**Folding camera quadcopter: product brief**

**Who and why**
- For beginners and holiday users who want aerial pictures from something that lives in a day bag.
- It must be ready to fly in under a minute, without tools.

**Use**
- Live pictures to a phone over 2.4 GHz WiFi. The view turns by remote from level to straight down.
- Holds position indoors and shows which way it points in dim light.
- Senses obstacles on four sides. This is an option that the owner fits or removes by hand.
- Battery swapped by hand.

**Targets**
- Flying mass: 200 g or less.
- Open, rotors turning: within 350 × 300 mm.
- Folded, everything fitted: within 170 × 160 × 110 mm.
- Hover: 18 minutes on a charge, at 18 W.
- Total thrust: at least 1.5 times the weight at the battery's nominal voltage.
- Each rotor mount carries 1.3 N upward, which is full thrust and a gust.
- A 5 N knock at a motor, in the direction that opens the arm, leaves no lasting bend.

**Charging**
- From a 5 V, 500 mA USB port through a micro-USB B lead, within 5 hours.
- No charging below 0 °C or above 45 °C.

**Environment**
- Dry rooms and light wind outdoors. No water protection.

**Volume and maker**
- 100,000 a year.
- The maker is a toy factory that moulds plastics and assembles by hand.
- Moulds should open straight; side slides are to be avoided.
- Assembly uses small hand screwdrivers, with no trimming or adjusting of parts.

## Design

**What the air asks for**

At the 200 g limit the craft weighs 1.96 N, so each of four rotors carries 0.49 N in hover and must reach 0.74 N. My design mass is 161 g. A tally piece by piece, still to be weighed, comes nearer 183 g, so I check against both.

Rotor size settles the flight time. Two blades sweeping 115 mm give a disc of 0.0104 m². At 161 g the ideal hover power is 4 × 0.395^1.5 / √(2 × 1.2 × 0.0104) = 6.3 W, so 18 W allows an overall efficiency of 35 %. Rotors of 76 mm would need half as much power again, about 27 W. The rotors stand 137 mm apart fore and aft, which leaves 22 mm between the discs.

For the battery I compare one lithium cell with two in series. Two would halve the current, but 5 V cannot charge them without a converter, and they need balancing. I take one 3.7 V, 1800 mAh pouch: 6.66 Wh, or 22 minutes to empty at 18 W. The price is current. Four motors at 3.4 A draw 13.6 A at full thrust, about 14 A with the electronics, and 17 A at peak. The plugs and sockets between battery and main board are therefore rated at 20 A, the protection trips from 21 A and the fuse is 25 A.

The motors are bought 1503 outrunners, driving the blades directly. At 3600 rpm/V they reach 13,300 rpm unloaded. Their constant is 2.65 N·mm per ampere, so 3.4 A gives 9 N·mm against 8 rated. Full thrust is for short climbs only; how long the windings bear it must be measured, and the controller set to end it in time.

**Folding four arms past each other**

Fixed propellers lose at once. On a folded front motor, 50 mm behind the centre, a blade reaching 57 mm back would make the package about 185 mm long. Each blade therefore swings on its own shoulder screw, 4.4 mm from the rotor's axis, and centrifugal force straightens it.

The front arms are 84 mm from hinge to rotor and fold 110° rearward. The rear ones are 70 mm and fold 112° forward. With upright pins everywhere, the rear blade screws, 39 mm above the floor, would run into the front arms' roots, whose underside is at 29.7 mm. Lowering the rear rotors that far would leave no leg. I lean the rear hinges 6° forward and inward instead. The rear motor then sinks 12 mm as it folds and passes under the front root. The user must fold the rear arms first and open them last.

Each arm ends in a ring on a moulded post, trapped between two mouldings by one screw, so nobody adjusts a hinge. The front posts hang from the deck and the rear ones from the upper body. A leaning post would normally need a slide in the mould. Mine taper 7° a side, one degree more than the lean, and draw straight.

In the top of each ring a spring pushes an acetal cam into grooves in the roof. The grooves lie 2.5° past the stops, so the cam presses the arm against its stop. At the click the spring gives 17 N. On 40° flanks at 4.2 mm radius that is 17 × 4.2 / tan 40° = 85 N·mm before friction, well above the rotor's reaction of about 10 N·mm. A thumb at the front motor needs about 1 N plus friction.

The same spring, 14.7 N at rest, keeps the ring on its seat. At the front, 14.7 × 3.6 / 87.6 = 0.60 N, and with the arm's own weight it lifts at about 0.74 N. Above that the ring rocks through its 0.2 mm of play until the roof carries it. At 1.3 N the moment is 109 N·mm, or 12 N over a lever of about 9 mm. The rocking stays open until its effect on the flight control is measured. If it disturbs, the play must shrink, because a stiffer spring would make folding harder.

The stops are short levers. A 5 N knock puts at least 5 × 84 / 10.5 = 40 N on the front buttress. At the rear the stop lies only about 5 mm from the pivot and sees 70 N. I thicken the ear's rear wall there up to the ring and tie it to seat and roof with webs.

**A hull around the battery**

The video board and the downward camera, which holds position, need the belly, so the battery can't drop out below. It slides in from the tail over ribs. Two guides bring it onto a two-blade plug. Two barbs on a tongue hold it, and a thumb lifts them with an estimated 5 N. Battery board and charger board share the pack's front end ahead of a bulkhead, which takes the plug's push off the cell. A thermistor on the cell stops charging outside 0 to 45 °C.

The main board lies on the deck under a tinted cover. It carries the four motor bridges, the radio and the motion sensor. The obstacle module plugs through the cover: four infrared emitters fire in turn and one screened receiver listens. A key enters the cover before the pins reach their socket.

The camera head turns on two trunnions in cheeks fixed to the front wall. Its servo sits inside the head, with the output pressed into the right cheek. A head under 6 g, at no more than 12 mm from the axis, asks 0.7 N·mm of a servo rated at 7.

Each arm carries three phase wires and two light wires. They pass a foam clamp, go round the hub inside the ring, and end in one keyed plug under the main board. At the rear a wall of the deck keeps them out of the battery's way. The camera ribbon hangs in a loop under the head.

**Pieces at 100,000 a year**

This volume pays for moulds throughout. Shells, arms and pack are ABS, mostly with 1.1 mm walls in the hull. Cover and light lenses are polycarbonate, and blades are nylon (PA6). The camera's wire grommet and the receiver's sleeve are TPE. Foam pads and the belly window are die-cut, and the blade screws are cold headed. The openings are placed so that the mould halves shut on each other, or run out to an open edge.

**Putting it together**

Each arm is finished first: motor, light, wire clamp, then the cover with its foot. The lower body takes the video parts and the camera unit. Arms, springs and cams drop in from above, and the cams' legs reach their slots while the springs are still free. The deck follows with the battery plug and nose cap, then two hinge screws, the main board and its plugs. The upper body comes down with the cover already on it, and four screws from below close the hull. Blades, obstacle module and battery go on last. To change a rear arm, the repairer takes off the upper body, frees one plug and lifts the arm out. A front arm also needs the deck lifted.

**Check against the brief**

- Mass, 200 g: to be tested. It is 161 g by design and perhaps 183 g by tally.
- Open size: met, 252 long by 312 mm wide, which fits 350 × 300 mm with the longer side across.
- Folded size: met, about 145 × 137 × 92 mm against 170 × 160 × 110. The splayed rear blades set the width, and the sunken rear feet add to the height.
- Hover, 18 minutes at 18 W: missed by calculation. At 183 g I expect 5.5 A, which is 20 W. That misses the power and gives 19.6 minutes to empty, or just under 18 with a tenth held back. Hover power goes with mass to the power 1.5, so before any mould is cut the mouldings must shed at least 15 g, to 183 × (18 / 20.4)^(2/3) = 168 g in all, and the 5.5 A, still an estimate, must be measured in hover. Where their walls can be thinned has to be worked out, and it may cost the arms and hull stiffness. The model doesn't have the thinner walls yet.
- Thrust, 1.5 times the weight: to be tested. I estimate 0.75 N a rotor at 3.7 V, which is 1.9 times the weight at 161 g and 1.7 at 183 g.
- 1.3 N at each mount: to be tested. The front rings rock by about 1.3°. The rear ones rock too, from 14.7 × 3.6 / 73.6 = 0.72 N plus the arm's weight.
- 5 N knock: to be tested. The rear stop is the weak spot: its wall and webs still need a stress sum under the 70 N, and more thickness if they would yield.
- Charging within 5 hours: met by calculation. 1800 / 500 = 3.6 hours, about 4 with the final taper. The thermistor serves the temperature limits, but the charger's cut-offs, with their tolerances, have yet to be set within them. The pack has an opening for the micro-USB B socket, which isn't modelled yet.
- View from level to straight down: met, 90°.
- Sensing on four sides: provided, with its range to be tested. The module pulls off by hand.
- Live pictures, position hold, flight in light wind and ready time: to be tested.
- Battery swap without tools: met, since only the thumb latch holds the pack, and no screw.
- Lights for heading: met. The front arms carry white LEDs and the rear ones red, because the same light on all four would show the craft but not its nose. This gives the assemblers two boards to keep apart, so the front board is white and the rear one red, like their light.
- Moulds without side slides: the pieces are drawn for it, to be confirmed with the toolmaker.
- Hand assembly: all screws take small cross-head drivers. That nothing needs trimming or adjusting must be proved on the first mouldings.

design.py (build123d, millimetres) builds the pieces and their assembly, and ends with product, the parts list, where each made piece names the folder of its shop programs. Its other words: bodies: what moves as one, the first standing still; joins: how the copies of a body hold; joints: a tree, each at 0 in the pose drawn; after: joints that move first; holds_by: the pair that keeps a setting, or hand, or load; stops: copies that meet at the end of a range; followers: pushed along until they touch; springs: their two ends; cables: drawn only; order: each copy with the way it comes from, and how far; show: about six seconds of the product at work; comes_out: pulls right out; limbs: a latch, tab or flap that bends as part of its piece; yearly: how many are made in a year; spec: the ratings, loads, sizes and flows of such a product; drives: what moves each axis; tools: tool points with their payload; balances: it walks, flies, swims or balances. Part 1 of 3:

FILE: design.py
"""Folding camera quadcopter. x forward, y to the left, z up; the origin is on the floor under the middle of the rotors."""
import functools
from math import atan2, cos, degrees, hypot, radians, sin, tan
from types import SimpleNamespace as Sizes

from build123d import *


# ---- Mouldings and screws
WALL, RIB, DRAFT, GAP, LEAD_IN = 1.1, 1.0, 1.0, 0.1, 0.4
BIG = Sizes(d=1.7, head=3.2, high=1.4, pilot=1.35, clear=1.9, boss=3.8, recess=3.8)  # tapping screw 1.7
SMALL = Sizes(d=1.4, head=2.7, high=1.15, pilot=1.1, clear=1.6, boss=3.2, recess=3.1)  # tapping screw 1.4
PIN = Sizes(d=2, head=3.8, high=1.65, pilot=1.55, clear=2.1, boss=4.6)  # tapping screw 2, the front hinge's pin
SHORT_SCREW, BOARD_SCREW, LONG_SCREW, PIN_SCREW = 4, 5, 6, 16

# ---- Body
TAIL_X, NOSE_X, BELLY_Z, SHELF_Z, DECK_Z = -48, 52, 5, 29.5, 39.8
TAIL_R, TAIL_SEAM_Z, SLOT_X = 3, 17.5, 4.5
TAIL_WALL, FLANK_WALL = 2.1, 1.3  # of the upper body, which carries the rear hinges
SEAM = [(-100, TAIL_SEAM_Z), (-44, TAIL_SEAM_Z), (-10.5, 14), (1, 27.5), (SLOT_X, SHELF_Z), (6, DECK_Z), (120, DECK_Z)]  # x, z
UPPER_ROWS = [  # x, then half-width and height of the crease, the sill, the brow and the top edge
    (-45, (17.8, 42.3), (16.6, 44.6), (14.9, 50.2), (13.9, 52.2)),
    (-30, (18.0, 42.6), (16.6, 46.3), (14.9, 51.1), (13.9, 53.2)),
    (-16, (18.3, 43.3), (16.6, 48.2), (14.9, 52.0), (13.9, 54.4)),
    (-6, (18.5, 44.3), (16.7, 49.4), (14.9, 52.8), (13.9, 55.3)),
    (3, (19.2, 45.3), (18.2, 50.0), (15.0, 54.5), (13.9, 56.1)),
    (11, (21.6, 45.8), (21.1, 50.6), (15.5, 55.6), (14.3, 56.8)),
    (19, (24.9, 46.2), (24.5, 51.4), (17.4, 56.3), (16.0, 57.2)),
    (26, (27.4, 47.0), (27.1, 52.6), (21.4, 56.4), (20.0, 57.2)),
    (33, (28.5, 48.0), (28.1, 53.2), (26.8, 55.7), (25.7, 56.6)),
    (42, (28.8, 48.0), (28.3, 53.2), (27.5, 55.6), (26.5, 56.4)),
    (54, (28.5, 48.0), (28.0, 53.2), (27.2, 55.6), (26.2, 56.3))]
FRAME_W = 1.3
SLIT = [(-52, 43.9), (-8.7, 49), (-7.5, 49.6), (-7, 50.6), (-7, 52.5), (-52, 49.7)]  # x, z: the cover shows here, round the tail
SLIT_POST_W = 3.6
SCOOP_AT, SCOOP_TURN = (16.6, 20.5), 19
SCOOP_ROWS = [(50.6, 8.0, 0.9), (51.1, 10.6, 1.9), (52.5, 13.0, 2.9), (54.8, 14.3, 3.4), (60, 15.2, 3.8)]  # z, half-length, half-width
LOWER_ROWS = [(-45, 17.7, 18.2), (-12, 18.0, 18.6), (3, 18.2, 18.9), (11, 18.2, 19.3), (19, 18.3, 22.2),  # x, half-width at belly and shelf
              (26, 18.6, 25.3), (33, 19.6, 27.5), (41, 21.2, 28.1), (47, 21.8, 28.0)]
BELLY_EDGE, CHIN_R, FRONT_WALL_X = 1.3, 3, 51.3
FLOOR_Z = BELLY_Z + WALL
SHOULDER_SCREW = (24.5, 21.3)
EAR = [(-43.8, 12), (-43.7, 26.5), (-39.8, 34), (-25.5, 34.8), (-11.5, 12)]
EAR_FLOOR = [*EAR[:3], (-27.5, 34.4), (-24.2, 29), (-24.2, 21.2), (-17.4, 21.2), EAR[-1]]
EAR_TOP, EAR_SKIRT, EAR_SILL = 12, 10.1, -1.1  # above the rear ring's seat
EAR_EDGE, EAR_R = 1.0, 4
UPPER_MOUTH, LOWER_MOUTH = (0, -0.1), (-0.07, 0.1)  # play at the open and the folded stop
EAR_STOP = Sizes(x=-42, y=16, taper=3, r=0.55, play=0.3)  # the ear's rear wall is the open stop: it is thick up to the ring
STOP_WEB = [(5, 1), (5, 9)]  # along and across the rear arm: the outer end of the webs that tie this wall to seat and roof
RAIL_XS, RAIL_Y = (-44, -27, -12, 3, 18), 10.8  # ribs that the battery slides on
VENT_XS, VENT_L, VENT_W = (-13, -9.5, -6, -2.5, 1), 18, 1.6
NOSE_ROWS = [  # x, then half-width and height from the chin to the top edge
    (52.1, (12, 38.3), (16, 36.3), (27.2, 36.3), (28.8, 39.5), (28.9, 48), (28.3, 53.2), (26.7, 56.4)),
    (66, (12, 38.6), (16, 37), (25.2, 37), (27.2, 40.5), (27.4, 47), (26.6, 52.6), (25.2, 56.1)),
    (72.5, (12, 39.2), (16, 38.8), (20, 38.8), (22.8, 42), (23.2, 46), (21.2, 52), (19.4, 55.9)),
    (75.5, (5, 41.4), (9, 41.2), (14, 41), (15.8, 43), (16.1, 45.5), (15.2, 50), (14, 53.6))]
NOSE_SCREW, NOSE_RIB_Y = (9.5, 44.6), 5  # y, z

# ---- Smoked cover and power button
COVER_PLAY = 0.2
COVER_FLARE = {19: 1.15, 26: 1.5, 33: 1.3}  # the wall's width across the body, where it runs aslant
COVER_NOSE = [(65.3, 23.7), (71.2, 17.4), (71.9, 14)]
COVER_CROWN = [(-50, 52.2), (-30, 53.6), (-6, 55.8), (11, 57.4), (30, 58.8), (50, 59.6), (64, 59.5), (76, 58.9)]  # x, z
COVER_FLAT, COVER_FALL = 13.5, 11
COVER_HEM = [(-100, 43.2), (-50, 43.2), (-5, 47.1), (12, 47.1), (34.5, 52.4), (120, 52.4)]  # x, z
COVER_SKIRT = Sizes(x0=-43.9, x1=-7.5, y=15.1, z=43)
ARCH_AT, ARCH_RIM, ARCH_WELL, ARCH_Z, ARCH_PROUD = (45.5, 26.2), (17.5, 10.8), (14.5, 7.4), (61, 55.2), 0.9
ARCH_STEP, ARCH_STEP_Z, GRILLE_XS, GRILLE = (12.4, 5.9), 57.2, (-4, 0, 4), (1.4, 1.2)
HUMP_AT, HUMP = (65, 18.4, 57.4), (4.6, 2.8, 2.6)
COVER_BAND = [(56.8, 7), (56, 13.6), (39, 15.2), (21, 17.4), (21, 18.8), (39, 16.6), (57, 15.2), (59.5, 14.4), (70.6, 14.4), (70.6, 13.5), (59.5, 13.5), (60.2, 7)]  # side beads, cross band, nose beads
BAND_PROUD = 0.4
COVER_SCREW, COVER_TAB_Z = (6.5, 15.9), 47.1
COVER_LUG = Sizes(x=37.3, y=25, w=2.2)  # pinched between a pillar of the deck and a rib of the upper body
COVER_POSTS = [(-43.9, -42.7, 7.5, 10.5), (-13.5, -10.5, 13.9, 15.1)]  # of the deck, under the hem
BUTTON_X, BUTTON_D, BEZEL_D, BEZEL_Z, BEZEL_FOOT_Z, BUTTON_TRAVEL, BUTTON_FLOAT = 10, 8, 11.5, 57.9, 55.4, 0.25, 0.4
SWITCH_W, SWITCH_BODY_H, SWITCH_H, PLUNGER_D = 6, 3.5, 5, 3.5  # 6 x 6 tactile switch

# ---- Arms: a ring on a post at one end, the motor's cup at the other
ARM_W, ARM_CHAMFER, ARM_COVER_T = 9.5, (1.9, 3.0), 1.0
ARM_WALL, BEAM_WALL, ROOT_WALL = 1.0, 1.3, 2.0
FLARE = [(1, -6.2), (10.5, -7)]  # along and across the front arm
ROOT_PANEL, PANEL_DEPTH = [(3, -7.5), (6.8, -7.5), (8.4, -3), (8.2, -1.6), (3, 3.4)], 0.2
CUP_D, CUP_H, CUP_DEPTH, CUP_FLOOR, BELL_PROUD = 20.6, 12.8, 4, 1.3, 7.4
RING_R, RING_ROOF, HUB_R, RING_MOUTH = 6.3, 1.0, 3.6, 72
FRONT = Sizes(pivot=(33.3, 22.3, 29.7), length=84, open=65.3, fold=110, lean=0, taper=1, post=4.8, spigot=0, collar=0, bell=47.5,
              ramp=(17, 21), step=(20.5, 24.5), light=48, screws=(31, 66), cup_screws=((5.9, 3.4), (-6, 3.8)), drop=0.8, foot=(0, 4, 8.6, 7.2))
REAR = Sizes(pivot=(-35.6, 26, 12.7), length=70, open=117.9, fold=-112, lean=6, taper=7, post=3.45, spigot=1.8, collar=0.8, bell=32.4,
             ramp=(10, 13.2), step=(12.6, 15), light=35.5, screws=(21, 52), cup_screws=((2.2, 6.4), (2.2, -6.4)), drop=1.2, foot=(4.6, 0, 9.8, 8.6))
for arm in (FRONT, REAR):
    arm.rim = arm.bell - BELL_PROUD
    arm.seat, arm.top, arm.bottom = arm.rim - CUP_DEPTH, arm.rim - arm.drop, arm.rim - CUP_H
    arm.bosses = [*((x, 0) for x in arm.screws), *((arm.length + x, y) for x, y in arm.cup_screws)]
ARM_BOSS_Z, SPIGOT_H = 1.2, 2.2  # above the arm's open side
HINGE_H, HINGE_PLAY, HINGE_SEAT_T, PAD_D = 10.1, 0.2, 3.1, 12.2  # seat to roof
PILOT_H, COLLAR_D = 2, 6.5  # the lower body locates the front rings by a pilot, the rear rings by their collar
SEAT_RIBS = [(20, 1.4), (125, 1.2), (245, 2.4)]  # heading and width; the wide one lies opposite the arm and takes the thrust's moment
CAM = Sizes(outer=8.7, inner=6.7, t=1.1, lug=2, reach=5.9, leg=3, ridge=(3.35, 5), ridge_w=1.6, ridge_h=0.65, flank=40, click=0.5, stroke=0.6, past=2.5)  # detent
SPRING = Sizes(outer=7.9, wire=0.7, coils=1.25, free=6.5, fitted=3.7)
CAM_Z = HINGE_H + CAM.click - CAM.ridge_h - CAM.t
WELL_Z = CAM_Z - SPRING.fitted
LENS_L, LENS_H, LENS_R, LENS_T, LENS_LUG = 19, 5, 1.5, 1.1, 1.5
LIGHT_BOARD, LIGHT_BOARD_Z = (16, 6.4, 0.8), 2.6

# ---- 1503 outrunner, from its seat
MOTOR = Sizes(d=18, high=CUP_DEPTH + BELL_PROUD, ring_z=4.3, ring_t=0.5, cap_t=1.0, holes=12, screw=1.6, base_t=2.2, tube=5, tube_z=8.6,
              stator=15, stack=3, stack_z=5.2, teeth=9, poles=12, shaft=1.5, post=5, post_h=3, windows=6)
BEARING = (1.5, 4, 2)  # 681X
MOTOR_LOBES = (0, 120, 240)
BLADE_PIVOT, BLADE_Z = 4.4, MOTOR.high + MOTOR.post_h
EYE_D, EYE_H = 6.6, 2.0
BLADE_SCREW = Sizes(head=5.2, head_h=1.5, shoulder=2.7, shoulder_l=EYE_H + 0.2, thread=2, thread_l=3.2, cross=(2.4, 0.6, 0.9))
THREAD_RELIEF = 0.6  # in the bell's posts, for the run-out of the screw's thread
BLADE_ROWS = [  # distance from the pivot, leading and trailing edge, pitch angle, thickness
    (2, 2.3, -2.3, 4, 1.5), (5, 3.6, -3.9, 14, 1.3), (9, 5.8, -6.0, 21, 1.1), (14, 7.9, -7.9, 22, 1.0), (20, 8.8, -8.9, 20.5, 0.95),
    (27, 8.5, -8.9, 18.5, 0.9), (34, 7.7, -8.2, 17, 0.9), (41, 6.7, -7.1, 15.5, 0.85), (47, 5.5, -5.7, 14.5, 0.8), (53.5, 3.8, -3.9, 13.5, 0.8)]
BLADE_L, BLADE_TIP_R, BLADE_EDGE, BLADE_CAMBER, BLADE_SWING = 53, 4.5, 0.4, 0.04, 105
ROTORS = {  # arm, side, hand (+1 anticlockwise), heading of the posts, swing of each blade
    "front left": (FRONT, 1, -1, 107, (42, 38)), "front right": (FRONT, -1, 1, 5, (43, 40)),
    "rear left": (REAR, 1, 1, -27, (49, 70)), "rear right": (REAR, -1, -1, 102, (36, 19))}

# ---- Deck and main board
DECK_TOP, DECK_X = DECK_Z + WALL, (-44, 52.1)
DECK_EDGE = [(DECK_X[0], 15.7), (-29, 15.7), (-28.6, 16.4), (-4, 17), (0, 17.5), (6, 18.4), (11, 19.6), (19, 22.9), (26, 25.6), (33, 27), (39, 27.1), (39, 19.9), (DECK_X[1], 19.9)]  # it backs the flank where a folded arm leans
DECK_WINDOWS = [(-40, -28, -8.5, 8.5), (-25, -6, -8.5, 8.5), (-3, 27, -8.5, 8.5), (37.6, 50.3, -8.5, 8.5)]
PAD_TOP = DECK_TOP + 1.0
CROSS_RIBS = Sizes(xs=(30.2, 35.7), half=25.5, z=43)
DUCT = Sizes(x0=-42.3, x1=-28.4, y=14.55, t=0.9, z=11, lip=16.2, lip_z=24)  # the wall between the battery and a rear arm's wires
LEGS, GUIDE = [(-29, -25), (-14, -10)], Sizes(x0=18, x1=28, z=29, play=0.15)  # beside the battery
PHASE_D, LIGHT_D, LEAD_D, SIGNAL_D = 0.8, 0.5, 1.5, 0.6  # 28, 32, 20 and 30 AWG
ARM_WIRES = [(PHASE_D, "red", 3.6), (PHASE_D, "black", 2.75), (PHASE_D, "yellow", 1.9), (LIGHT_D, "red", 1.2), (LIGHT_D, "black", 0.65)]  # height in the ring
WIRE_LANE, WIRE_BEND = 2.4, 3 * PHASE_D
WIRE_CLAMP = Sizes(bore=3, d=6, l=5, z=3.1)  # on the inner boss of each arm
MAIN_BOARD = Sizes(x0=-41.2, x1=49.1, half=13.5, wide=18, wide_from=19, notch=(47, 8), z=43.7, t=0.8)
MAIN_TOP, BOARD_R = MAIN_BOARD.z + MAIN_BOARD.t, 1.0
MAIN_SCREWS = [(-11, 10.9), (-11, -10.9), (22.5, 14), (22.5, -14)]
BAROMETER_AT, BAROMETER_FOAM, BAROMETER_FRAME = (20.5, 6), (10, 10, 2), Sizes(window=3.8, t=1.5)

# ---- Keyed plugs of the leads: poles and pitch; the socket's width, height and depth; the plug's nose and head
ARM_PLUG = Sizes(poles=5, pitch=2, w=11.2, h=2, deep=5.4, nose=3.6, head=1)
SUPPLY_PLUG = Sizes(poles=2, pitch=4, w=9, h=4.4, deep=6, nose=3.6, head=2)
SERVO_PLUG = Sizes(poles=3, pitch=1, w=5, h=2.9, deep=4.25, nose=3, head=1)  # JST SH
VIDEO_PLUG = Sizes(poles=4, pitch=1, w=6, h=2.9, deep=4.25, nose=3, head=1)  # JST SH
PLUG_GRIP = 0.03  # a side
FRONT.socket, REAR.socket, ARM_PINS_IN = (43.5, 17), (-35.5, 12.8), 0.8  # the mouth, under the board's edge, and the pins behind it
SUPPLY_AT, SERVO_AT, VIDEO_AT = (42.6, -4), (44.6, 4.4), (40.2, 4.4)

# ---- Battery
PACK = Sizes(x0=-48.4, x1=30, end=14.9, end_t=1.3, half=14.2, lead_in=(2.5, 1.5), z0=17.7, z1=35.5, tab=10.3, tab_z=5.2, t=0.9)
LATCH = Sizes(w=11, z=6.4, t=1.8, root=-44.3, tip=-22.5, barb=1.4, barb_x=-28, wings=8.2, hook=0.2, play=0.3, lift=5.2, ledge_x=-36.5, ledge=1.6)  # 5 N lifts it
GUSSET = Sizes(y=6.3, x=-39, beam_z=9.6)
CELL, CELL_X = (60, 26, 13), -46.6  # 132660 pouch cell
CELL_FOAM, PAD_R = (40, 20, 4.5), 1
CELL_SHIELD = Sizes(x0=-47.2, x1=-21.2, half=9.2, stop=1.7)
BULKHEAD = Sizes(x=14, z=31.4, slot=(-6.3, 0.4))
THERMISTOR, THERMISTOR_AT = (5, 3, 0.5), (9.5, 9.6)
PACK_BOARD = Sizes(x0=15.1, x1=28.8, half=13, z=29.2, t=0.8, split=1.6, gap=1)  # battery board and charger board lie side by side
PACK_VENTS = Sizes(xs=(19, 21.5, 24), y=7.5, l=7, w=1.2)  # over the charger and its lamp
PLUG = Sizes(y=-4, w=9, h=4.4, deep=6, blade=(4.5, 0.6, 2.6), pitch=4, ears=7)  # two-blade battery connector
USB = Sizes(y=7, w=8.4, h=3.4)  # room for a micro-USB B socket

# ---- Cameras
TILT_AT, TILT_RANGE = (64.9, 0, 25), 90
HEAD = Sizes(back=-11.8, front=12, half=9.6, high=7.4, chamfer=3.2, trunnion=11, bore=8.6, journal=3)
HEAD_SCREW = (7.4, 6.7)
CHEEK = Sizes(d=14, y0=9.8, y1=16.2, tail=6.6, tail_y=15.2, tail_x=48.6, collar=1.2)
CHEEK_SCREW, CHEEK_LUG_X = (46.2, 12.5), 43.8
CHEEK_FOOT_Z, CHEEK_LUG_Z = TILT_AT[2] - CHEEK.tail / 2 - CHEEK.collar, TILT_AT[2] - CHEEK.tail / 2 + WALL
CHEEK_GROMMET = Sizes(x=49.5, t=2, squeeze=0.1, lip=0.5, slit_y=13)
RIBBON = Sizes(w=6, t=0.3, way=8.5, x=3.7, z=16.2, slot=1.5)  # the front camera's flex: where it leaves the head, and where it enters the body
SERVO = Sizes(l=13.5, w=6.2, h=15.8, end=3.1, spline=3, flat=2.4, out=5.2, press=0.04)
CAMERA, CAMERA_LIP = Sizes(w=8, body=3.6, lens=6, barrel=3.9, x=4.4), 0.9
FLOW_AT, FLOW_WINDOW = (41, 0), (8, 0.5)
VIDEO = Sizes(x0=2, x1=32, half=9.5, z=10.5, t=0.8, screws=[(4.5, -6.5), (29.5, 6.5)])

# ---- Obstacle module
SENSOR = Sizes(x0=17, step=22, seam=30, x1=48.5, half=10.5, z0=63.3, z1=73.8, r=3.6, neck=13.6, plug=11.4, seat=59.4, plug_z=48.6, rear_edge=(0.8, 0.7), front_edge=(3.5, 1.4), rim=0.9)
SENSOR_KEY, SENSOR_SNAP = Sizes(w=2, reach=6.5), Sizes(w=3, bead=0.5, z=50.8, tip=49.2)  # on the plug
SENSOR_Z = (SENSOR.z0 + SENSOR.z1) / 2
SENSOR_BOARD = Sizes(x0=19, x1=44, half=7, z=64.9, t=0.8)
DOME_D, DOME_H, DOME_BASE = 5, 4.4, 6
SLEEVE_T, SLEEVE_SQUEEZE = 0.8, 0.1
LED_D, LED_FLANGE, LED_L = 3, 3.8, 5.2  # T-1 emitter
HEADER_PITCH, SOCKET_H = 2, 4.5


# ==== Shapes that several pieces use
def way(angle, length=1.0):
    return Vector(length * cos(radians(angle)), length * sin(radians(angle)))


def slope(angle):
    return tan(radians(angle))


def inset(points, by):
    """The closed outline moved inward."""
    turn = 1 if sum(a[0] * b[1] - a[1] * b[0] for a, b in zip(points, [*points[1:], points[0]])) > 0 else -1
    out = []
    for a, b, c in zip([points[-1], *points], points, [*points[1:], points[0]]):
        n, m = (Vector(p[1] - q[1], q[0] - p[0]).normalized() * turn for p, q in ((a, b), (b, c)))
        out.append(tuple(Vector(*b) + (n + m) * (by / (1 + n.dot(m))))[:2])
    return out


def both_sides(half):
    return [*half, *((x, -y) for x, y in reversed(half))]


def outline(points, z=0.0, at=Plane.XY):
    return Wire.make_polygon([at.from_local_coords((u, v, z)) for u, v in points])


def drafted(points, z0, z1, draft=DRAFT, at=Plane.XY):
    """The outline at z0, extruded to z1 and narrowing on the way."""
    if not draft:
        return Solid.extrude(Face(outline(points, z0, at)), at.z_dir * (z1 - z0))
    return Solid.make_loft([outline(points, z0, at), outline(inset(points, abs(z1 - z0) * slope(draft)), z1, at)], ruled=True)


def corners(x0, x1, y0, y1):
    return [(x0, y0), (x1, y0), (x1, y1), (x0, y1)]


def block(x0, x1, y0, y1, z0, z1, draft=0.0, at=Plane.XY):
    return drafted(corners(x0, x1, y0, y1), z0, z1, draft, at)


def peg(x, y, z0, z1, d, draft=0.0, at=Plane.XY):
    """A round of diameter d at z0, narrowing toward z1."""
    foot, high = Plane(at.from_local_coords((x, y, z0)), x_dir=at.x_dir, z_dir=at.z_dir * (z1 - z0)), abs(z1 - z0)
    return Solid.make_cone(d / 2, d / 2 - high * slope(draft), high, foot) if draft else Solid.make_cylinder(d / 2, high, foot)


def cone(x, y, z0, z1, d, at=Plane.XY):
    """A lead-in at 45 degrees: of diameter d at z0, widening toward z1."""
    return peg(x, y, z0, z1, d, -45, at)


def pin(x, y, z0, z1, d, draft=0.0, at=Plane.XY):
    """A round whose tip, of diameter d at z0, has a lead-in."""
    z = z0 + (LEAD_IN if z1 > z0 else -LEAD_IN)
    shank = d - 2 * LEAD_IN * slope(draft)
    return cone(x, y, z0, z, shank - 2 * LEAD_IN, at).fuse(peg(x, y, z, z1, shank, draft, at))


def across(profile, y0=-80.0, y1=80.0):
    """A side profile (x, z), extruded from y0 to y1."""
    return drafted(profile, -y0, -y1, 0, Plane.XZ)


def below(line):
    return across([*line, (line[-1][0], -40), (line[0][0], -40)])


def above(line):
    return across([*line, (line[-1][0], 120), (line[0][0], 120)])


def pair(*shapes):
    """The shapes of the left side, and their mirror images."""
    return [*shapes, *(s.mirror(Plane.XZ) for s in shapes)]


def rounded(length, width, r, at):
    with BuildSketch(mode=Mode.PRIVATE) as sketch:
        RectangleRounded(length, width, r)
    return at * sketch.sketch_local.wire()


def oval(a, b, at):
    return at * Wire([Edge.make_ellipse(a, b)])


def fair(points, stations):
    """A smooth curve through the points that never overshoots them."""
    rates = [[(v - u) / (t - s) for u, v in zip(a, b)] for a, b, s, t in zip(points, points[1:], stations, stations[1:])]
    ways = [rates[0], *([2 * p * q / (p + q) if p * q > 0 else 0 for p, q in zip(a, b)] for a, b in zip(rates, rates[1:])), rates[-1]]
    return Edge.make_spline([Vector(*p) for p in points], [Vector(*w) for w in ways], parameters=list(stations), scale=False)


def waterline(side, tail, tail_r, nose=()):
    """A loop round the body: the left side's points (x, y, z), a rounded tail, and straight runs round the nose."""
    _, y, z = side[0]
    flank = fair([(tail + tail_r, y, z), *side[1:]], [p[0] for p in side])
    corner = Edge.make_three_point_arc((tail, y - tail_r, z), Vector(tail + tail_r, y - tail_r, z) + way(135, tail_r), (tail + tail_r, y, z))
    front = [side[-1], *nose]
    left = [corner, flank, *(Edge.make_line(a, b) for a, b in zip(front, front[1:]))]
    ends = [Edge.make_line((x, y, z), (x, -y, z)) for x, y, z in ((tail, y - tail_r, z), front[-1])]
    return Wire([*left, ends[1], *(e.mirror(Plane.XZ) for e in reversed(left)), ends[0]])


def hinge_plane(arm):
    """The seat of the left arm's ring: z along the hinge, x half-way through the fold."""
    middle = arm.open + arm.fold / 2
    return Plane(arm.pivot, x_dir=way(middle), z_dir=way(middle - 90, slope(arm.lean)) + Vector(0, 0, 1))


def arm_place(arm, side=1):
    return Location((arm.pivot[0], side * arm.pivot[1], 0), (0, 0, side * arm.open))


def over(plane, z, thick=40.0):
    """All that lies above (thick < 0: below) the height z of a hinge's plane."""
    return block(-35, 35, -35, 35, z, z + thick, at=plane)


def post_d(arm, z):
    return arm.post + 2 * (z + arm.spigot) * slope(arm.taper)


def post(arm, tip, top):
    """The hinge post, which hangs from the roof and widens toward it."""
    return pin(0, 0, tip, top, post_d(arm, tip), -arm.taper, hinge_plane(arm))


def bore(arm, top, play):
    return peg(0, 0, -arm.spigot, top, arm.post + play, -arm.taper, hinge_plane(arm))


def rear_collar(play=0.0):
    return peg(0, 0, 0, -REAR.collar, COLLAR_D + play, REAR.taper, hinge_plane(REAR))


def detent_grooves(arm):
    """In the roof. Each pair lies a little past its stop, so that the cam presses the arm against it."""
    half = CAM.ridge_w / 2 - (CAM.ridge_h - CAM.click) * slope(CAM.flank) + (CAM.ridge[1] - 0.15) * slope(CAM.past)
    groove = block(CAM.ridge[0] - 0.1, CAM.ridge[1] + 0.5, -half, half, HINGE_H, HINGE_H + 0.9, CAM.flank)
    return [hinge_plane(arm).location * Rot(0, 0, end * (abs(arm.fold) / 2 + CAM.past) + lug) * groove for end in (1, -1) for lug in (90, -90)]


# ==== Body
def upper_sections(wall):
    """For each row, the corners of the shell's section from its hem to its top edge, moved in by wall."""
    rows = []
    for k, (x, *edge) in enumerate(UPPER_ROWS):
        a, b = UPPER_ROWS[max(k - 1, 0)], UPPER_ROWS[min(k + 1, len(UPPER_ROWS) - 1)]
        edge = [(edge[0][0] + 0.5, 10), *edge]
        moved = inset([(0, 0), (edge[0][0], 0), *edge, (0, edge[-1][1])], wall)[2:-1]
        flare = [hypot(1, (b[max(j, 1)][0] - a[max(j, 1)][0]) / (b[0] - a[0])) * (FLANK_WALL / WALL if j < 2 else 1) for j in range(5)]
        rows.append([(x, y + (u - y) * f, v) for (y, _), (u, v), f in zip(edge, moved, flare)])
    return rows


def upper_loop(side):
    return waterline(side, TAIL_X + UPPER_ROWS[0][1][0] - side[0][1], max(TAIL_R - 0.25 * (UPPER_ROWS[0][1][0] - side[0][1]), 1))


@functools.cache
def upper_skin(wall=0.0):
    """The outside of the upper body; with wall, the room in it, which runs out through the cover's opening."""
    rows, tops = upper_sections(wall), [(x + bool(wall) * (x > NOSE_X), *top) for x, *_, top in UPPER_ROWS]
    sides = [[(tops[k][0], y, z if j else 10 - wall) for k, (_, y, z) in enumerate(r[j] for r in rows)] for j in range(4)]
    if wall:
        lip = FRAME_W * wall / WALL
        sides += [[(x, y - lip, z - 0.9 * wall) for x, y, z in tops], [(x, y - lip - 0.2, 66) for x, y, z in tops]]
    else:
        sides += [tops, [(x, y - 2.6, z + 0.1) for x, y, z in tops], [(x, y - 3.2, 62) for x, y, z in tops]]
    return Solid.make_loft([upper_loop(side) for side in sides], ruled=True)


def scoop(wall=0.0):
    return Solid.make_loft([oval(a + wall, b + wall, Location((*SCOOP_AT, z - wall * (SCOOP_ROWS[-1][0] - z) / 9.6), (0, 0, SCOOP_TURN))) for z, a, b in SCOOP_ROWS])


def ear_loft(loops):
    """Through the outlines, with the two outer corners rounded; each comes with how far it was moved in."""
    return Solid.make_loft([loop.fillet_2d(EAR_R - by, loop.vertices().sort_by(Axis.Y)[-2:]) for loop, by in loops], ruled=True)


@functools.cache
def upper_ear(wall=0.0):
    """The left ear's roof and skirt: it leans with the hinge."""
    seat = hinge_plane(REAR)
    on_roof = lambda points, h: Wire.make_polygon([(x, y, seat.origin.Z + (h - seat.z_dir.dot(Vector(x, y, seat.origin.Z) - seat.origin)) / seat.z_dir.Z) for x, y in points])
    plan = inset(EAR, wall)
    rows = [(0, -6 - wall), (0.3, EAR_TOP - EAR_EDGE - 0.4 * wall), (0.3 + EAR_EDGE - 0.55 * wall, EAR_TOP - wall)]
    return ear_loft([(on_roof(inset(plan, by), h), wall + by) for by, h in rows])


def ear_mouth(open_gap, folded_gap):
    """The plan of the room that the left rear arm swings through, between its two stops. The gaps make up for the draft."""
    hub, half = Vector(*REAR.pivot[:2]), ARM_W / 2
    opened, folded = REAR.open, REAR.open + REAR.fold
    a, b = hub + way(opened + 90, half + open_gap), hub + way(folded - 90, half + folded_gap)
    return [tuple(p)[:2] for p in (a - way(opened, 3), a + way(opened, 16), hub + way(60, 30), b + way(folded, 20), b + way(folded, 4), hub + way(-90, 3))]


def stop_plan():
    """The plan of the left rear arm's open stop: the ear's rear wall and its web."""
    end = on_arm(REAR, STOP_WEB)
    return [(TAIL_X, EAR_STOP.y), (end[0][0], EAR_STOP.y), *end]


def upper_stop():
    """The wall thickens from the seam toward the roof, and runs into its web with a round."""
    z0, z1 = TAIL_SEAM_Z - 0.5, REAR.pivot[2] + EAR_TOP + WALL
    with BuildPart() as room:
        add(block(EAR_STOP.x, REAR.pivot[0], 0, 40, z0, z1, EAR_STOP.taper))
        add(over(hinge_plane(REAR), HINGE_H), mode=Mode.SUBTRACT)
        fillet(room.faces().sort_by(Axis.Z)[-1].edges().sort_by(Axis.X)[0], EAR_STOP.r)
    return drafted(stop_plan(), z0, z1, -DRAFT).cut(room.part, upper_skin(WALL)) & upper_ear(WALL / 4)


@functools.cache
def make_upper_body():
    x, y, z = REAR.pivot
    with BuildPart() as room:
        add(upper_skin(WALL))
        add(pair(scoop(WALL)), mode=Mode.SUBTRACT)
        add(pair(upper_ear(WALL)))
        add(across([(-60, 5), (TAIL_X + TAIL_WALL - 0.4, 5), (TAIL_X + TAIL_WALL, 46), (-60, 46)]), mode=Mode.SUBTRACT)  # the frame of the battery mouth
    with BuildPart() as shell:
        add(upper_skin())
        add(pair(upper_ear()))
        add(room.part, mode=Mode.SUBTRACT)
        add(pair(scoop()), mode=Mode.SUBTRACT)
        add(pair(upper_stop()))
        add([below(SEAM), past_nose()], mode=Mode.SUBTRACT)
        # the slit round the tail, and the post that carries the frame over it
        add(across(SLIT), mode=Mode.SUBTRACT)
        add(slit_post())
        # battery mouth and arm slots
        add(upper_notches(), mode=Mode.SUBTRACT)
        # rear hinge posts
        add(pair(post(REAR, -REAR.spigot, HINGE_H + 0.05), peg(0, 0, HINGE_H, EAR_TOP - 0.6, PAD_D + 0.4, -REAR.taper, hinge_plane(REAR))))
        add(pair(*detent_grooves(REAR), peg(x, y, z - 2, z + LONG_SCREW - HINGE_SEAT_T + 0.8, BIG.pilot)), mode=Mode.SUBTRACT)
        # screw bosses under the shoulders
        add(pair(peg(*SHOULDER_SCREW, DECK_TOP, 55, BIG.boss, -0.5).cut(scoop(WALL / 2))))
        add(pair(cover_boss(), cover_rib()))
        add(pair(peg(*SHOULDER_SCREW, DECK_TOP, DECK_Z + BOARD_SCREW + 0.8, BIG.pilot), peg(*COVER_SCREW, COVER_TAB_Z, COVER_TAB_Z + SHORT_SCREW - WALL + 0.5, SMALL.pilot)), mode=Mode.SUBTRACT)
    return shell.part


def past_nose():
    return across([(NOSE_X + 0.05, DECK_Z - 1), (NOSE_X - 0.25, 70), (130, 70), (130, DECK_Z - 1)])


def upper_notches():
    return [block(-55, -44, -PACK.end - 0.45, PACK.end + 0.45, 10, PACK.z1 + 0.2, 0.6), *pair(drafted(ear_mouth(*UPPER_MOUTH), 8, 30, 0.5).cut(over(hinge_plane(REAR), EAR_SKIRT)))]


def slit_post():
    return across([(-46.75, 44.3), (-45.1, 50.6), (-44.05, 50.6), (-45.6, 44.3)], -SLIT_POST_W / 2, SLIT_POST_W / 2)


def cover_boss():
    return (peg(*COVER_SCREW, COVER_TAB_Z, 56, SMALL.boss, -0.5) & upper_skin(WALL / 2)).cut(scoop(WALL / 2))


def cover_rib():
    lug = COVER_LUG
    return block(lug.x - RIB / 2, lug.x + RIB / 2, lug.y + 0.2, 29, COVER_HEM[-1][1] + WALL, 56, -0.5) & upper_skin(WALL / 2)


@functools.cache
def lower_skin(wall=0.0):
    """The outside of the lower body; with wall, the tub."""
    def loop(z, column, more):
        side = [(x, ys[column] + more - wall * (1.12 if x > 10 else 1), z) for x, *ys in LOWER_ROWS]
        lean, y = (z - BELLY_Z) * slope(0.8), side[-1][1]
        front = FRONT_WALL_X + lean + min(more, 0) - wall
        return waterline(side, TAIL_X - lean - min(more, 0) + wall + 0.1, TAIL_R - wall, [(front - 1.2, y - 1.4, z), (front, y - CHIN_R, z)])
    return Solid.make_loft([loop(BELLY_Z + wall, 0, -BELLY_EDGE + 0.55 * wall), loop(BELLY_Z + BELLY_EDGE + 0.45 * wall, 0, 0), loop(SHELF_Z - 0.5, 1, 0), loop(DECK_Z + 2 + wall, 1, 0.25)], ruled=True)


def lower_ear(wall=0.0):
    return ear_loft([(outline(inset(EAR_FLOOR, by), z), by) for z, by in ((21, wall), (6, wall + 15 * slope(DRAFT)))]).cut(over(hinge_plane(REAR), EAR_SILL - WALL + wall, -20))


def on_arm(arm, points, fold=0.0):
    """Points given along and across the left arm, in the body's plan."""
    return [tuple(Vector(*arm.pivot[:2]) + Vector(*p).rotate(Axis.Z, arm.open + fold))[:2] for p in points]


def stop_face(along, behind=0.0):
    """A point on the flank of the front arm's flare, which is what meets the open stop."""
    (x0, y0), (x1, y1) = FLARE
    return along, y0 + (y1 - y0) * (along - x0) / (x1 - x0) - behind


def arm_slots():
    rear = drafted(ear_mouth(*LOWER_MOUTH), 8, 30, -0.5).cut(over(hinge_plane(REAR), EAR_SILL, -20)) & block(-60, -5, 19.2, 60, 0, 40)
    front = drafted([(SLOT_X, 12), *on_arm(FRONT, [stop_face(-6), stop_face(22)]), (SLOT_X, 45)], SHELF_Z, 42, -0.5)
    return pair(rear, front)


def front_stops():
    """On the left: the buttress that the open arm meets, the web that ties it to the hinge, and the pad that the folded arm lies on."""
    buttress = drafted(on_arm(FRONT, [stop_face(6.5), stop_face(13), stop_face(13, 2.4), stop_face(6.5, 2.4)]), DECK_Z - 2.5, BELLY_Z, -0.5)
    x, y = stop_face(7.5, 1.2)
    web = Location((*FRONT.pivot[:2], 0), (0, 0, FRONT.open + degrees(atan2(y, x)))) * block(0, hypot(x, y), -0.7, 0.7, SHELF_Z - 0.2, BELLY_Z, -0.5)
    pad = drafted(on_arm(FRONT, corners(FRONT.step[0] + 2, FRONT.step[1] + 3.5, ARM_W / 2 - 0.03, ARM_W / 2 + 1.1), FRONT.fold), SHELF_Z, FRONT.bottom - 0.5, 0.7)
    return [buttress & lower_skin(WALL / 2), web & lower_skin(WALL / 2), pad]


def lower_stop():
    """On the left: the thick wall that the open rear arm meets, and its web, which lies under the ring."""
    stock = drafted(stop_plan(), TAIL_SEAM_Z, BELLY_Z, -DRAFT).cut(lower_skin(WALL)) & lower_ear(WALL / 4)
    return stock & block(-60, EAR_STOP.x, 0, 40, TAIL_SEAM_Z, BELLY_Z, -0.5), stock.cut(over(hinge_plane(REAR), -EAR_STOP.play))


def tab_notch():
    return block(-55, PACK.x0 + PACK.end_t + 0.7, -PACK.tab - 0.2, PACK.tab + 0.2, 4, 20, -0.5)


def latch_bay():
    """Open from the tail, so that a thumb can push the tongue in and draw the battery out; the barbs catch beside it."""
    l, catch = LATCH, LATCH.barb_x - LATCH.play
    window = [(catch - l.hook, 4), (catch - l.hook, BELLY_Z), (catch, FLOOR_Z), (catch, FLOOR_Z + 1), (l.tip + 5.5, FLOOR_Z + 1), (l.tip + 5.5, 4)]
    return [block(-55, l.tip, -l.w / 2 - 0.5, l.w / 2 + 0.5, 4, FLOOR_Z + 1), across(window, -l.wings - 0.5, l.wings + 0.5),
            block(-55, l.root, -PACK.tab, PACK.tab, FLOOR_Z, FLOOR_Z + 1)]


def ribbon_way(wall=0.0):
    """A recess in the front wall, open to the inside at its top, so that the slot needs no slide; with wall, the trough behind it."""
    half = RIBBON.way / 2 + wall + 0.2
    return block(FRONT_WALL_X - WALL - 0.5 - wall, 60, -half, half, 2, RIBBON.z + RIBBON.slot / 2 - RIBBON.slot * bool(wall), 0.8)


def screw_groove(wall=0.0):
    """The groove in the left flank that lets a driver reach the shoulder screw; with wall, the trough behind it."""
    (x, y), width = SHOULDER_SCREW, BIG.recess - 0.2 + 2 * wall
    return Solid.make_loft([rounded(w, 16 + w, w / 2 - 0.01, Location((x, y, z), (0, 0, 15)) * Pos(0, 8)) for z, w in ((2, width + 0.5), (SHELF_Z + 1 - 1.3 * bool(wall), width))], ruled=True)


def cheek_slot(side):
    y0, y1 = sorted((side * (CHEEK.y0 - 0.05), side * (CHEEK.tail_y + 0.05)))
    return block(47, 55, y0, y1, TILT_AT[2] - CHEEK.tail / 2 - 0.05, 42, -0.5)


@functools.cache
def make_lower_body():
    seat, (rx, ry, rz), (fx, fy, fz), (cx, cy) = hinge_plane(REAR), REAR.pivot, FRONT.pivot, CHEEK_SCREW
    stop_wall, stop_web = lower_stop()
    with BuildPart() as fittings:  # all that stands in the tub
        for x in RAIL_XS:
            add(pair(block(x - RIB / 2, x + RIB / 2, RAIL_Y, 24, PACK.z0 - GAP, BELLY_Z, -0.5)))
        add(pair(peg(fx, fy, fz, BELLY_Z, FRONT.post, -0.5), block(fx - RIB / 2, fx + RIB / 2, fy, 30, SHELF_Z - 0.6, BELLY_Z, -0.5)))
        add(pair(pin(fx, fy, fz + PILOT_H, fz, FRONT.post), *(Location((fx, fy, 0), (0, 0, turn)) * block(0, HUB_R, -w / 2, w / 2, fz, BELLY_Z, -0.5) for turn, w in SEAT_RIBS)))  # the front ring's seat
        add(pair(peg(cx, cy, CHEEK_FOOT_Z, BELLY_Z, BIG.boss, -0.5), block(cx, FRONT_WALL_X, cy - RIB / 2, cy + RIB / 2, CHEEK_FOOT_Z, BELLY_Z, -0.5)))
        add([*pair(screw_groove(RIB)), ribbon_way(RIB)])
        add([peg(x, y, VIDEO.z, BELLY_Z, SMALL.boss, -DRAFT) for x, y in VIDEO.screws])
        add(block(FLOW_AT[0] - 5.1, FLOW_AT[0] + 5.1, -5.1, 5.1, FLOOR_Z + 2.8, BELLY_Z))
        add(lower_skin(WALL / 2), mode=Mode.INTERSECT)
        add(pair(block(-60, -5, 16.8, 30, PACK.z0, BELLY_Z, 0.6) & above([(-100, 9), (-20, 9), (-20, 13.8), (0, 13.8)])), mode=Mode.SUBTRACT)  # the rails stand clear of the upper body
    with BuildPart() as shell:
        add(lower_skin())
        add(pair(lower_ear()))
        add([lower_skin(WALL), *pair(lower_ear(WALL))], mode=Mode.SUBTRACT)
        add(pair(stop_wall))
        add(above(SEAM), mode=Mode.SUBTRACT)
        # arm slots: their ends are the stops
        add(pair(*front_stops()))
        add(arm_slots(), mode=Mode.SUBTRACT)
        add([fittings.part, *pair(stop_web)])
        # hinge seats and screw ways
        add(pair(peg(0, 0, -GAP, EAR_SILL - 0.4, 2 * HUB_R + 1.6, -REAR.taper, seat), peg(rx, ry, rz - 1, rz - HINGE_SEAT_T - BIG.high - 0.2, BIG.recess + 2.2, DRAFT)))
        add(pair(bore(REAR, 1, GAP), rear_collar(HINGE_PLAY), peg(rx, ry, rz - HINGE_SEAT_T - 0.5, rz, BIG.clear), peg(rx, ry, rz - HINGE_SEAT_T, 7, BIG.recess, -0.5)), mode=Mode.SUBTRACT)
        add(pair(peg(fx, fy, fz + PILOT_H, PAD_TOP - PIN_SCREW - 0.8, PIN.pilot), peg(cx, cy, CHEEK_FOOT_Z, CHEEK_LUG_Z - LONG_SCREW - 0.8, BIG.pilot), screw_groove()), mode=Mode.SUBTRACT)
        # notch for the battery's tab; latch bay, vents, downward camera, ribbon and cheek slots
        add([tab_notch(), *latch_bay(), ribbon_way()], mode=Mode.SUBTRACT)
        with BuildSketch(Plane.XY.offset(BELLY_Z)):
            with Locations([(x, 0) for x in VENT_XS]):
                SlotOverall(VENT_L, VENT_W, rotation=90)
        extrude(amount=WALL, mode=Mode.SUBTRACT)
        pocket = CAMERA.w / 2 + GAP
        add(block(FLOW_AT[0] - pocket, FLOW_AT[0] + pocket, -pocket, pocket, FLOOR_Z + 0.4, FLOOR_Z + 4), mode=Mode.SUBTRACT)
        add([peg(*FLOW_AT, 4, FLOOR_Z + 1, CAMERA.lens - 1), peg(*FLOW_AT, 4, BELLY_Z + FLOW_WINDOW[1], FLOW_WINDOW[0] + 0.2)], mode=Mode.SUBTRACT)
        add([peg(x, y, VIDEO.z, VIDEO.z - SHORT_SCREW, SMALL.pilot) for x, y in VIDEO.screws], mode=Mode.SUBTRACT)
        add([cheek_slot(1), cheek_slot(-1)], mode=Mode.SUBTRACT)
    return shell.part


def cover_plan(wall=0.0):
    """The cover seen from above, as a drafted prism: it fills the opening in the frame and the nose."""
    def loop(z):
        by = wall + (z - 54) * slope(0.6)
        side = [(x, top[0] - FRAME_W - COVER_PLAY - by * COVER_FLARE.get(x, 1), z) for x, *_, top in UPPER_ROWS]
        step = UPPER_ROWS[0][1][0] - side[0][1]
        return waterline(side, TAIL_X + step, max(TAIL_R - 0.25 * step, 1), [(x - by * f, y - by * (1.45 - f), z) for (x, y), f in zip(COVER_NOSE, (0.35, 0.8, 1))])
    return Solid.make_loft([loop(40 - wall), loop(63 + wall)], ruled=True)


def cover_roof(wall=0.0):
    """All that lies under the cover's crown."""
    fall = 16 * slope(COVER_FALL)
    section = both_sides([(30, COVER_FLAT + 16), (-fall, COVER_FLAT + 16), (0, COVER_FLAT), (0.25, COVER_FLAT / 2)])
    section[0], section[-1] = (-25, section[0][1]), (-25, section[-1][1])
    return Solid.make_loft([Wire.make_polygon([(x, y, z + dz - wall) for dz, y in section]) for x, z in COVER_CROWN])


def arch(size, z0, z1, more=0.0):
    """An upright oval at the left shoulder, narrowing toward z1."""
    return Solid.make_loft([oval(size[0] + more + grow, size[1] + more + grow, Pos(*ARCH_AT, z)) for z, grow in ((z0, abs(z1 - z0) * slope(10)), (z1, 0))], ruled=True)


def hump():
    a, b, h = HUMP
    return Solid.make_loft([oval(a * f, b * f, Location(HUMP_AT, (0, 0, -30)) * Pos(0, 0, h * z)) for z, f in ((0, 1), (0.5, 0.87), (0.85, 0.55), (1, 0.2))])


def cover_skirt(wall=0.0):
    s = COVER_SKIRT
    rows = [rounded(s.x1 - s.x0 - 2 * (wall + by), 2 * (s.y - wall - by), 2.6 - wall, Pos((s.x0 + s.x1) / 2, 0, z)) for z, by in ((s.z - 3 - wall, 0), (54, 0.3))]
    return Solid.make_loft(rows, ruled=True) & below([(x, z - 0.15 - wall) for x, z in (SLIT[-1], SLIT[-2], (0, SLIT[-2][1] + 0.5))])


@functools.cache
def cover_skin(wall=0.0):
    with BuildPart() as skin:
        add(cover_roof(wall))
        if not wall:
            add(drafted(both_sides(COVER_BAND), 55, 62, 0) & cover_roof(-BAND_PROUD))
            add(pair(arch(ARCH_RIM, 55, ARCH_Z[0]) & cover_roof(-ARCH_PROUD), hump()))
        add(cover_plan(wall), mode=Mode.INTERSECT)
        add(pair(arch(ARCH_WELL, 62, ARCH_STEP_Z - wall, wall), arch(ARCH_STEP, 62, ARCH_Z[1] - wall, wall)), mode=Mode.SUBTRACT)
        add(cover_skirt(wall))
    return skin.part


@functools.cache
def make_cover():
    (x, y), s, lug, hem = COVER_SCREW, SENSOR, COVER_LUG, COVER_HEM[-1][1]
    with BuildPart() as cover:
        add(cover_skin())
        add(cover_skin(WALL), mode=Mode.SUBTRACT)
        add(below(COVER_HEM), mode=Mode.SUBTRACT)
        add(pair(*(block(ARCH_AT[0] + u - GRILLE[0] / 2, ARCH_AT[0] + u + GRILLE[0] / 2, ARCH_AT[1] - ARCH_STEP[1] - 0.5, ARCH_AT[1] - 2, ARCH_Z[1], ARCH_Z[1] + GRILLE[1], 10) for u in GRILLE_XS)))
        # bezel of the button, keyed socket of the obstacle module
        add([peg(BUTTON_X, 0, BEZEL_FOOT_Z, BEZEL_Z, BEZEL_D), peg(s.seam, 0, 58, s.seat, s.neck + 1.6), peg(s.seam, 0, SENSOR_SNAP.z, 58.2, s.plug + 2.4, -0.5),
             block(s.seam, s.seam + SENSOR_KEY.reach + WALL + 0.1, -SENSOR_KEY.w / 2 - WALL - 0.1, SENSOR_KEY.w / 2 + WALL + 0.1, SENSOR_SNAP.z, 58.8, -0.5)])
        add([peg(BUTTON_X, 0, 50, 60, BUTTON_D + 0.4), cone(BUTTON_X, 0, BEZEL_FOOT_Z + LEAD_IN, BEZEL_FOOT_Z, BUTTON_D + 0.4), *sensor_bore()], mode=Mode.SUBTRACT)
        # screw tabs and shoulder lugs
        add(pair(block(x - 2.5, x + 2.5, 11.6, y, COVER_TAB_Z - WALL, COVER_TAB_Z), peg(x, y, COVER_TAB_Z - WALL, COVER_TAB_Z, 4)))
        add(pair(block(lug.x - lug.w, lug.x + lug.w, lug.y - 1, lug.y + 1.4, hem, hem + WALL)))
        add(pair(peg(x, y, 45, 50, SMALL.clear)), mode=Mode.SUBTRACT)
    return cover.part


def sensor_bore():
    s, half = SENSOR, SENSOR_KEY.w / 2 + GAP
    return [peg(s.seam, 0, SENSOR_SNAP.z, 60, s.plug + 2 * GAP, -0.5), cone(s.seam, 0, s.seat - LEAD_IN, s.seat + 0.1, s.plug + 2 * GAP),
            block(s.seam, s.seam + SENSOR_KEY.reach + GAP, -half, half, SENSOR_SNAP.z, 60, -0.5)]

@functools.cache
def make_button():
    """It is pressed onto the switch's plunger; its flange floats under the bezel, so that no tolerance holds the switch down."""
    top, seat, flange, r = BEZEL_Z + 0.4, MAIN_TOP + SWITCH_H, BEZEL_FOOT_Z - BUTTON_FLOAT, PLUNGER_D / 2 - 0.03
    with BuildPart() as button:
        with BuildSketch(Plane.XZ):
            Polygon((0, top), (2.1, top), (2.2, top - 0.2), (2.6, top - 0.2), (2.7, top), (BUTTON_D / 2 - 0.3, top), (BUTTON_D / 2, top - 0.3), (BUTTON_D / 2, flange),
                    (BUTTON_D / 2 + 1.2, flange), (BUTTON_D / 2 + 1.2, flange - WALL), (r + WALL + 0.16, flange - WALL), (r + WALL + 0.1, seat - 1.1), (r + 0.2, seat - 1.1), (r, seat - 0.9),
                    (r, seat), (r - 0.35, seat), (r - 0.45, top - 1.3), (0, top - 1.3), align=None)
        revolve(axis=Axis.Z)
    return button.part


def nose_skin(wall=0.0):
    rows = [(x, inset([(-y, z) for y, z in reversed(half)] + half, wall * f)) for (x, *half), f in zip(NOSE_ROWS, (1, 1.05, 1, 0.6))]
    rows = [(x + wall * by, points) for (x, points), by in zip(rows, (-0.5, 0, -0.55, -1.05))]
    return Solid.make_loft([outline(points, x, Plane.YZ) for x, points in rows], ruled=True)


def nose_opening(more=0.0):
    edge = [(NOSE_X - 2, UPPER_ROWS[-1][-1][0] - FRAME_W + 0.2), *((x + 0.25, y + 0.2) for x, y in COVER_NOSE)]
    return drafted(inset(both_sides(edge), -more), 52 - more, 62, 0)


@functools.cache
def make_nose():
    (y, z), hem = NOSE_SCREW, COVER_HEM[-1][1]
    with BuildPart() as nose:
        add(nose_skin())
        add([nose_skin(WALL), nose_opening()], mode=Mode.SUBTRACT)
        # ribs under the cover's hem, screw bosses
        add(pair(block(NOSE_RIB_Y - RIB / 2, NOSE_RIB_Y + RIB / 2, hem - 3, hem, COVER_NOSE[-1][0] - 1.3, NOSE_ROWS[-1][0] - 0.6, -0.5, Plane.YZ)))
        add(pair(peg(y, z, NOSE_ROWS[0][0], NOSE_ROWS[-1][0] - 0.5, BIG.boss - 0.4, -0.8, Plane.YZ)))
        add(pair(peg(y, z, NOSE_X, NOSE_X + BOARD_SCREW, BIG.pilot, at=Plane.YZ)), mode=Mode.SUBTRACT)
    return nose.part


@functools.cache
def make_deck():
    fx, fy, fz = FRONT.pivot
    y, z = NOSE_SCREW
    face, tongue, lug, root = NOSE_ROWS[0][0], TILT_AT[2] + CHEEK.tail / 2 + 0.05, COVER_LUG, DECK_Z + 0.5
    with BuildPart() as deck:
        with BuildSketch(Plane.XY.offset(DECK_Z)) as plate:
            Polygon(*reversed(both_sides(DECK_EDGE)), align=None)
            for x0, x1, y0, y1 in DECK_WINDOWS:
                with Locations(((x0 + x1) / 2, (y0 + y1) / 2)):
                    RectangleRounded(x1 - x0, y1 - y0, 1.5, mode=Mode.SUBTRACT)
        extrude(amount=WALL)
        # front hinge posts, under pads that hold the detent's grooves
        add(pair(post(FRONT, PILOT_H, HINGE_H + 0.5), peg(fx, fy, DECK_Z, PAD_TOP, PAD_D - 0.4) & extrude(plate.sketch, PAD_TOP - DECK_Z, mode=Mode.PRIVATE)))
        add(pair(*detent_grooves(FRONT), peg(fx, fy, fz + PILOT_H, PAD_TOP, PIN.clear, -0.5)), mode=Mode.SUBTRACT)
        add(pair(block(FRONT.socket[0] - ARM_PLUG.w / 2, 45, 15, 30, MAIN_BOARD.z - ARM_PLUG.h - GAP, PAD_TOP)), mode=Mode.SUBTRACT)  # the way of the arm's plug
        add([block(x - RIB / 2, x + RIB / 2, -CROSS_RIBS.half, CROSS_RIBS.half, CROSS_RIBS.z, DECK_TOP - 0.1, -0.5) for x in CROSS_RIBS.xs])  # they tie the two posts together
        # battery tunnel: rails above it; beside it the wires' ducts, legs, the guides of its nose, and cheeks
        add(pair(block(DUCT.x0, 22, 9, 9 + RIB, PACK.z1 + 0.2, root, -0.5)))
        side = block(DUCT.x0, 0, DUCT.y, DUCT.y + DUCT.t, DUCT.z, root, -0.5)
        add(pair(*(side & block(x0, x1, 0, 20, z0, root, -0.5) for x0, x1, z0 in ((DUCT.x0 - 1, DUCT.x1, DUCT.z), *((*leg, PACK.z0 - GAP) for leg in LEGS)))))
        add(pair(*(block(x, x + DUCT.t, DUCT.y + 0.5, DUCT.lip, DUCT.lip_z, root, -0.5) for x in (DUCT.x0 + 0.2, DUCT.x1))))
        add(pair(block(GUIDE.x0, GUIDE.x1, PACK.half + GUIDE.play + 0.05, PACK.half + GUIDE.play + RIB, GUIDE.z, root, -0.5)))
        add(pair(block(6.4, 17.5, 16.9, 17.8, SHELF_Z, root, -0.5)))
        # posts that carry the smoked cover
        add(pair(*(block(*plan, DECK_TOP - 0.1, 48, 0.5) & below(COVER_HEM) for plan in COVER_POSTS), peg(lug.x, lug.y, COVER_HEM[-1][1], DECK_TOP, lug.w, -0.5)))
        # tongues that hold the camera's cheeks down, tabs for the nose
        add(pair(block(FRONT_WALL_X - 0.65, FRONT_WALL_X + 0.3, CHEEK.y0 + 0.15, CHEEK.tail_y - 0.15, tongue, DECK_Z + 0.5, -0.5)))
        add(pair(across([(face - 1.3, DECK_Z + 0.5), (face, DECK_Z + 0.5), (face - 0.06, z + 2.2), (face - 1.2, z + 2.2)], y - 3.2, y + 3.2)))
        add(block(face - 1.25, face - 0.05, 3 - y, y - 3, root, CROSS_RIBS.z))
        add(pair(block(48, 54, y - BIG.clear / 2, y + BIG.clear / 2, z - BIG.clear / 2, 50, -DRAFT)), mode=Mode.SUBTRACT)
        # bosses of the main board and the battery plug
        add([peg(x, y, z0, DECK_Z + 0.5, BIG.boss, -DRAFT) for x, y in MAIN_SCREWS for z0 in (MAIN_BOARD.z, DECK_Z - RIB)])
        add([peg(x, y, PLUG_TOP, DECK_Z + 0.5, SMALL.boss, -DRAFT) for x, y in PLUG_SCREWS])
        add([*pair(peg(*SHOULDER_SCREW, DECK_Z, DECK_TOP, BIG.clear)), *(peg(x, y, DECK_Z - RIB, MAIN_BOARD.z, BIG.pilot) for x, y in MAIN_SCREWS),
             *(peg(x, y, PLUG_TOP, PLUG_TOP + SHORT_SCREW, SMALL.pilot) for x, y in PLUG_SCREWS)], mode=Mode.SUBTRACT)
    return deck.part


# ==== Arms: each lies along x from its hinge, at its true height
def arm_hinge_plane(arm):
    return Plane(arm_place(arm).inverse() * hinge_plane(arm).location)


def cam_plane(arm):
    """The hinge's plane, with x along the arm."""
    return Plane(arm_hinge_plane(arm).location * Rot(0, 0, -arm.fold / 2))


def beam(arm, wall=0.0):
    """The arm between ring and cup; with wall, the channel in it."""
    half, (run, rise), lean = ARM_W / 2 - wall, ARM_CHAMFER, (CUP_H - arm.drop - ARM_CHAMFER[1]) * slope(DRAFT)
    edge = [(half + 0.1, arm.bottom - 5.5), (half - lean, arm.top - rise - 0.3 * wall), (half - run + 0.45 * wall, arm.top - wall)]
    root = arm.top - rise - 0.05 - wall
    profile = [(0, 0), (0, root), (arm.ramp[0] + 0.4 * wall, root), (arm.ramp[1] + 0.4 * wall + 1, arm.top + rise / (arm.ramp[1] - arm.ramp[0]) - wall), (100, arm.top + 1), (100, 0)]
    return drafted([*edge, *((-y, z) for y, z in reversed(edge))], -1, arm.length - 6, 0, Plane.YZ) & across(profile)


def under_arm(arm):
    """All that lies under the arm's open side."""
    seat = arm_hinge_plane(arm)
    with BuildPart() as under:
        add(over(seat, 0, -20) & across([(-30, -20), (-30, 40), (arm.step[0] - 4, 40), (arm.step[0] - 4, arm.pivot[2] + 4 * (arm.pivot[2] - arm.bottom) / (arm.step[1] - arm.step[0])), (arm.step[1], arm.bottom), (arm.step[1], -20)]))
        add(block(-30, 110, -30, 30, -20, arm.bottom))
    return under.part


def lens_window(arm, more=0.0):
    return Solid.extrude(Face(rounded(LENS_L + 2 * more, 2 * (LENS_H + more), LENS_R + more, Plane.XZ.offset(-8).location * Pos(arm.light, arm.bottom))), (0, -16, 0))


def arm_room(arm, wall=ARM_WALL):
    """The wires' way from the ring to the cup."""
    seat, middle = arm_hinge_plane(arm), arm_hinge_plane(arm).from_local_coords((0, 0, 6))
    roof = over(seat, WELL_Z - RING_ROOF * wall)
    mouth = [(middle.X, middle.Y), *(tuple(middle + way(180 + a, 9))[:2] for a in (-RING_MOUTH, 0, RING_MOUTH))]
    with BuildPart() as room:
        add(beam(arm, wall * BEAM_WALL))
        root = ARM_W / 2 - wall * ROOT_WALL + 0.1  # thick walls where the cover doesn't close the channel
        add(drafted(both_sides([(-2, root), (arm.step[1] - 1, root), (arm.step[1] + 7, ARM_W / 2), (arm.length, ARM_W / 2)]), arm.bottom - 6, arm.top + 1, 0.6), mode=Mode.INTERSECT)
        add([peg(middle.X, middle.Y, arm.pivot[2] - 3, arm.top + 3, 2 * RING_R + 1), peg(arm.length, 0, arm.seat - CUP_FLOOR * wall, arm.top + 3, CUP_D + 0.5)], mode=Mode.SUBTRACT)
        add(block(0, RING_R + 2, 0.1 - root, root - 0.1, arm.pivot[2] - 3, arm.top, DRAFT).cut(roof) & below([(-20, arm.top - ARM_CHAMFER[1] - 0.3 - wall), (20, arm.top - ARM_CHAMFER[1] - 0.3 - wall)]))
        add([peg(middle.X, middle.Y, arm.pivot[2] - 3, arm.top, 2 * (RING_R - wall) + 0.1, DRAFT).cut(roof), drafted(mouth, arm.pivot[2] - 3, arm.top).cut(roof)])
        add(peg(arm.length, 0, arm.bottom - 2, arm.seat - CUP_FLOOR * wall, CUP_D - 2 * wall + 0.07, DRAFT))
    return room.part


def toward_cup_screw(arm, at):
    return Location((arm.length, 0, 0), (0, 0, degrees(atan2(at[1], at[0]))))
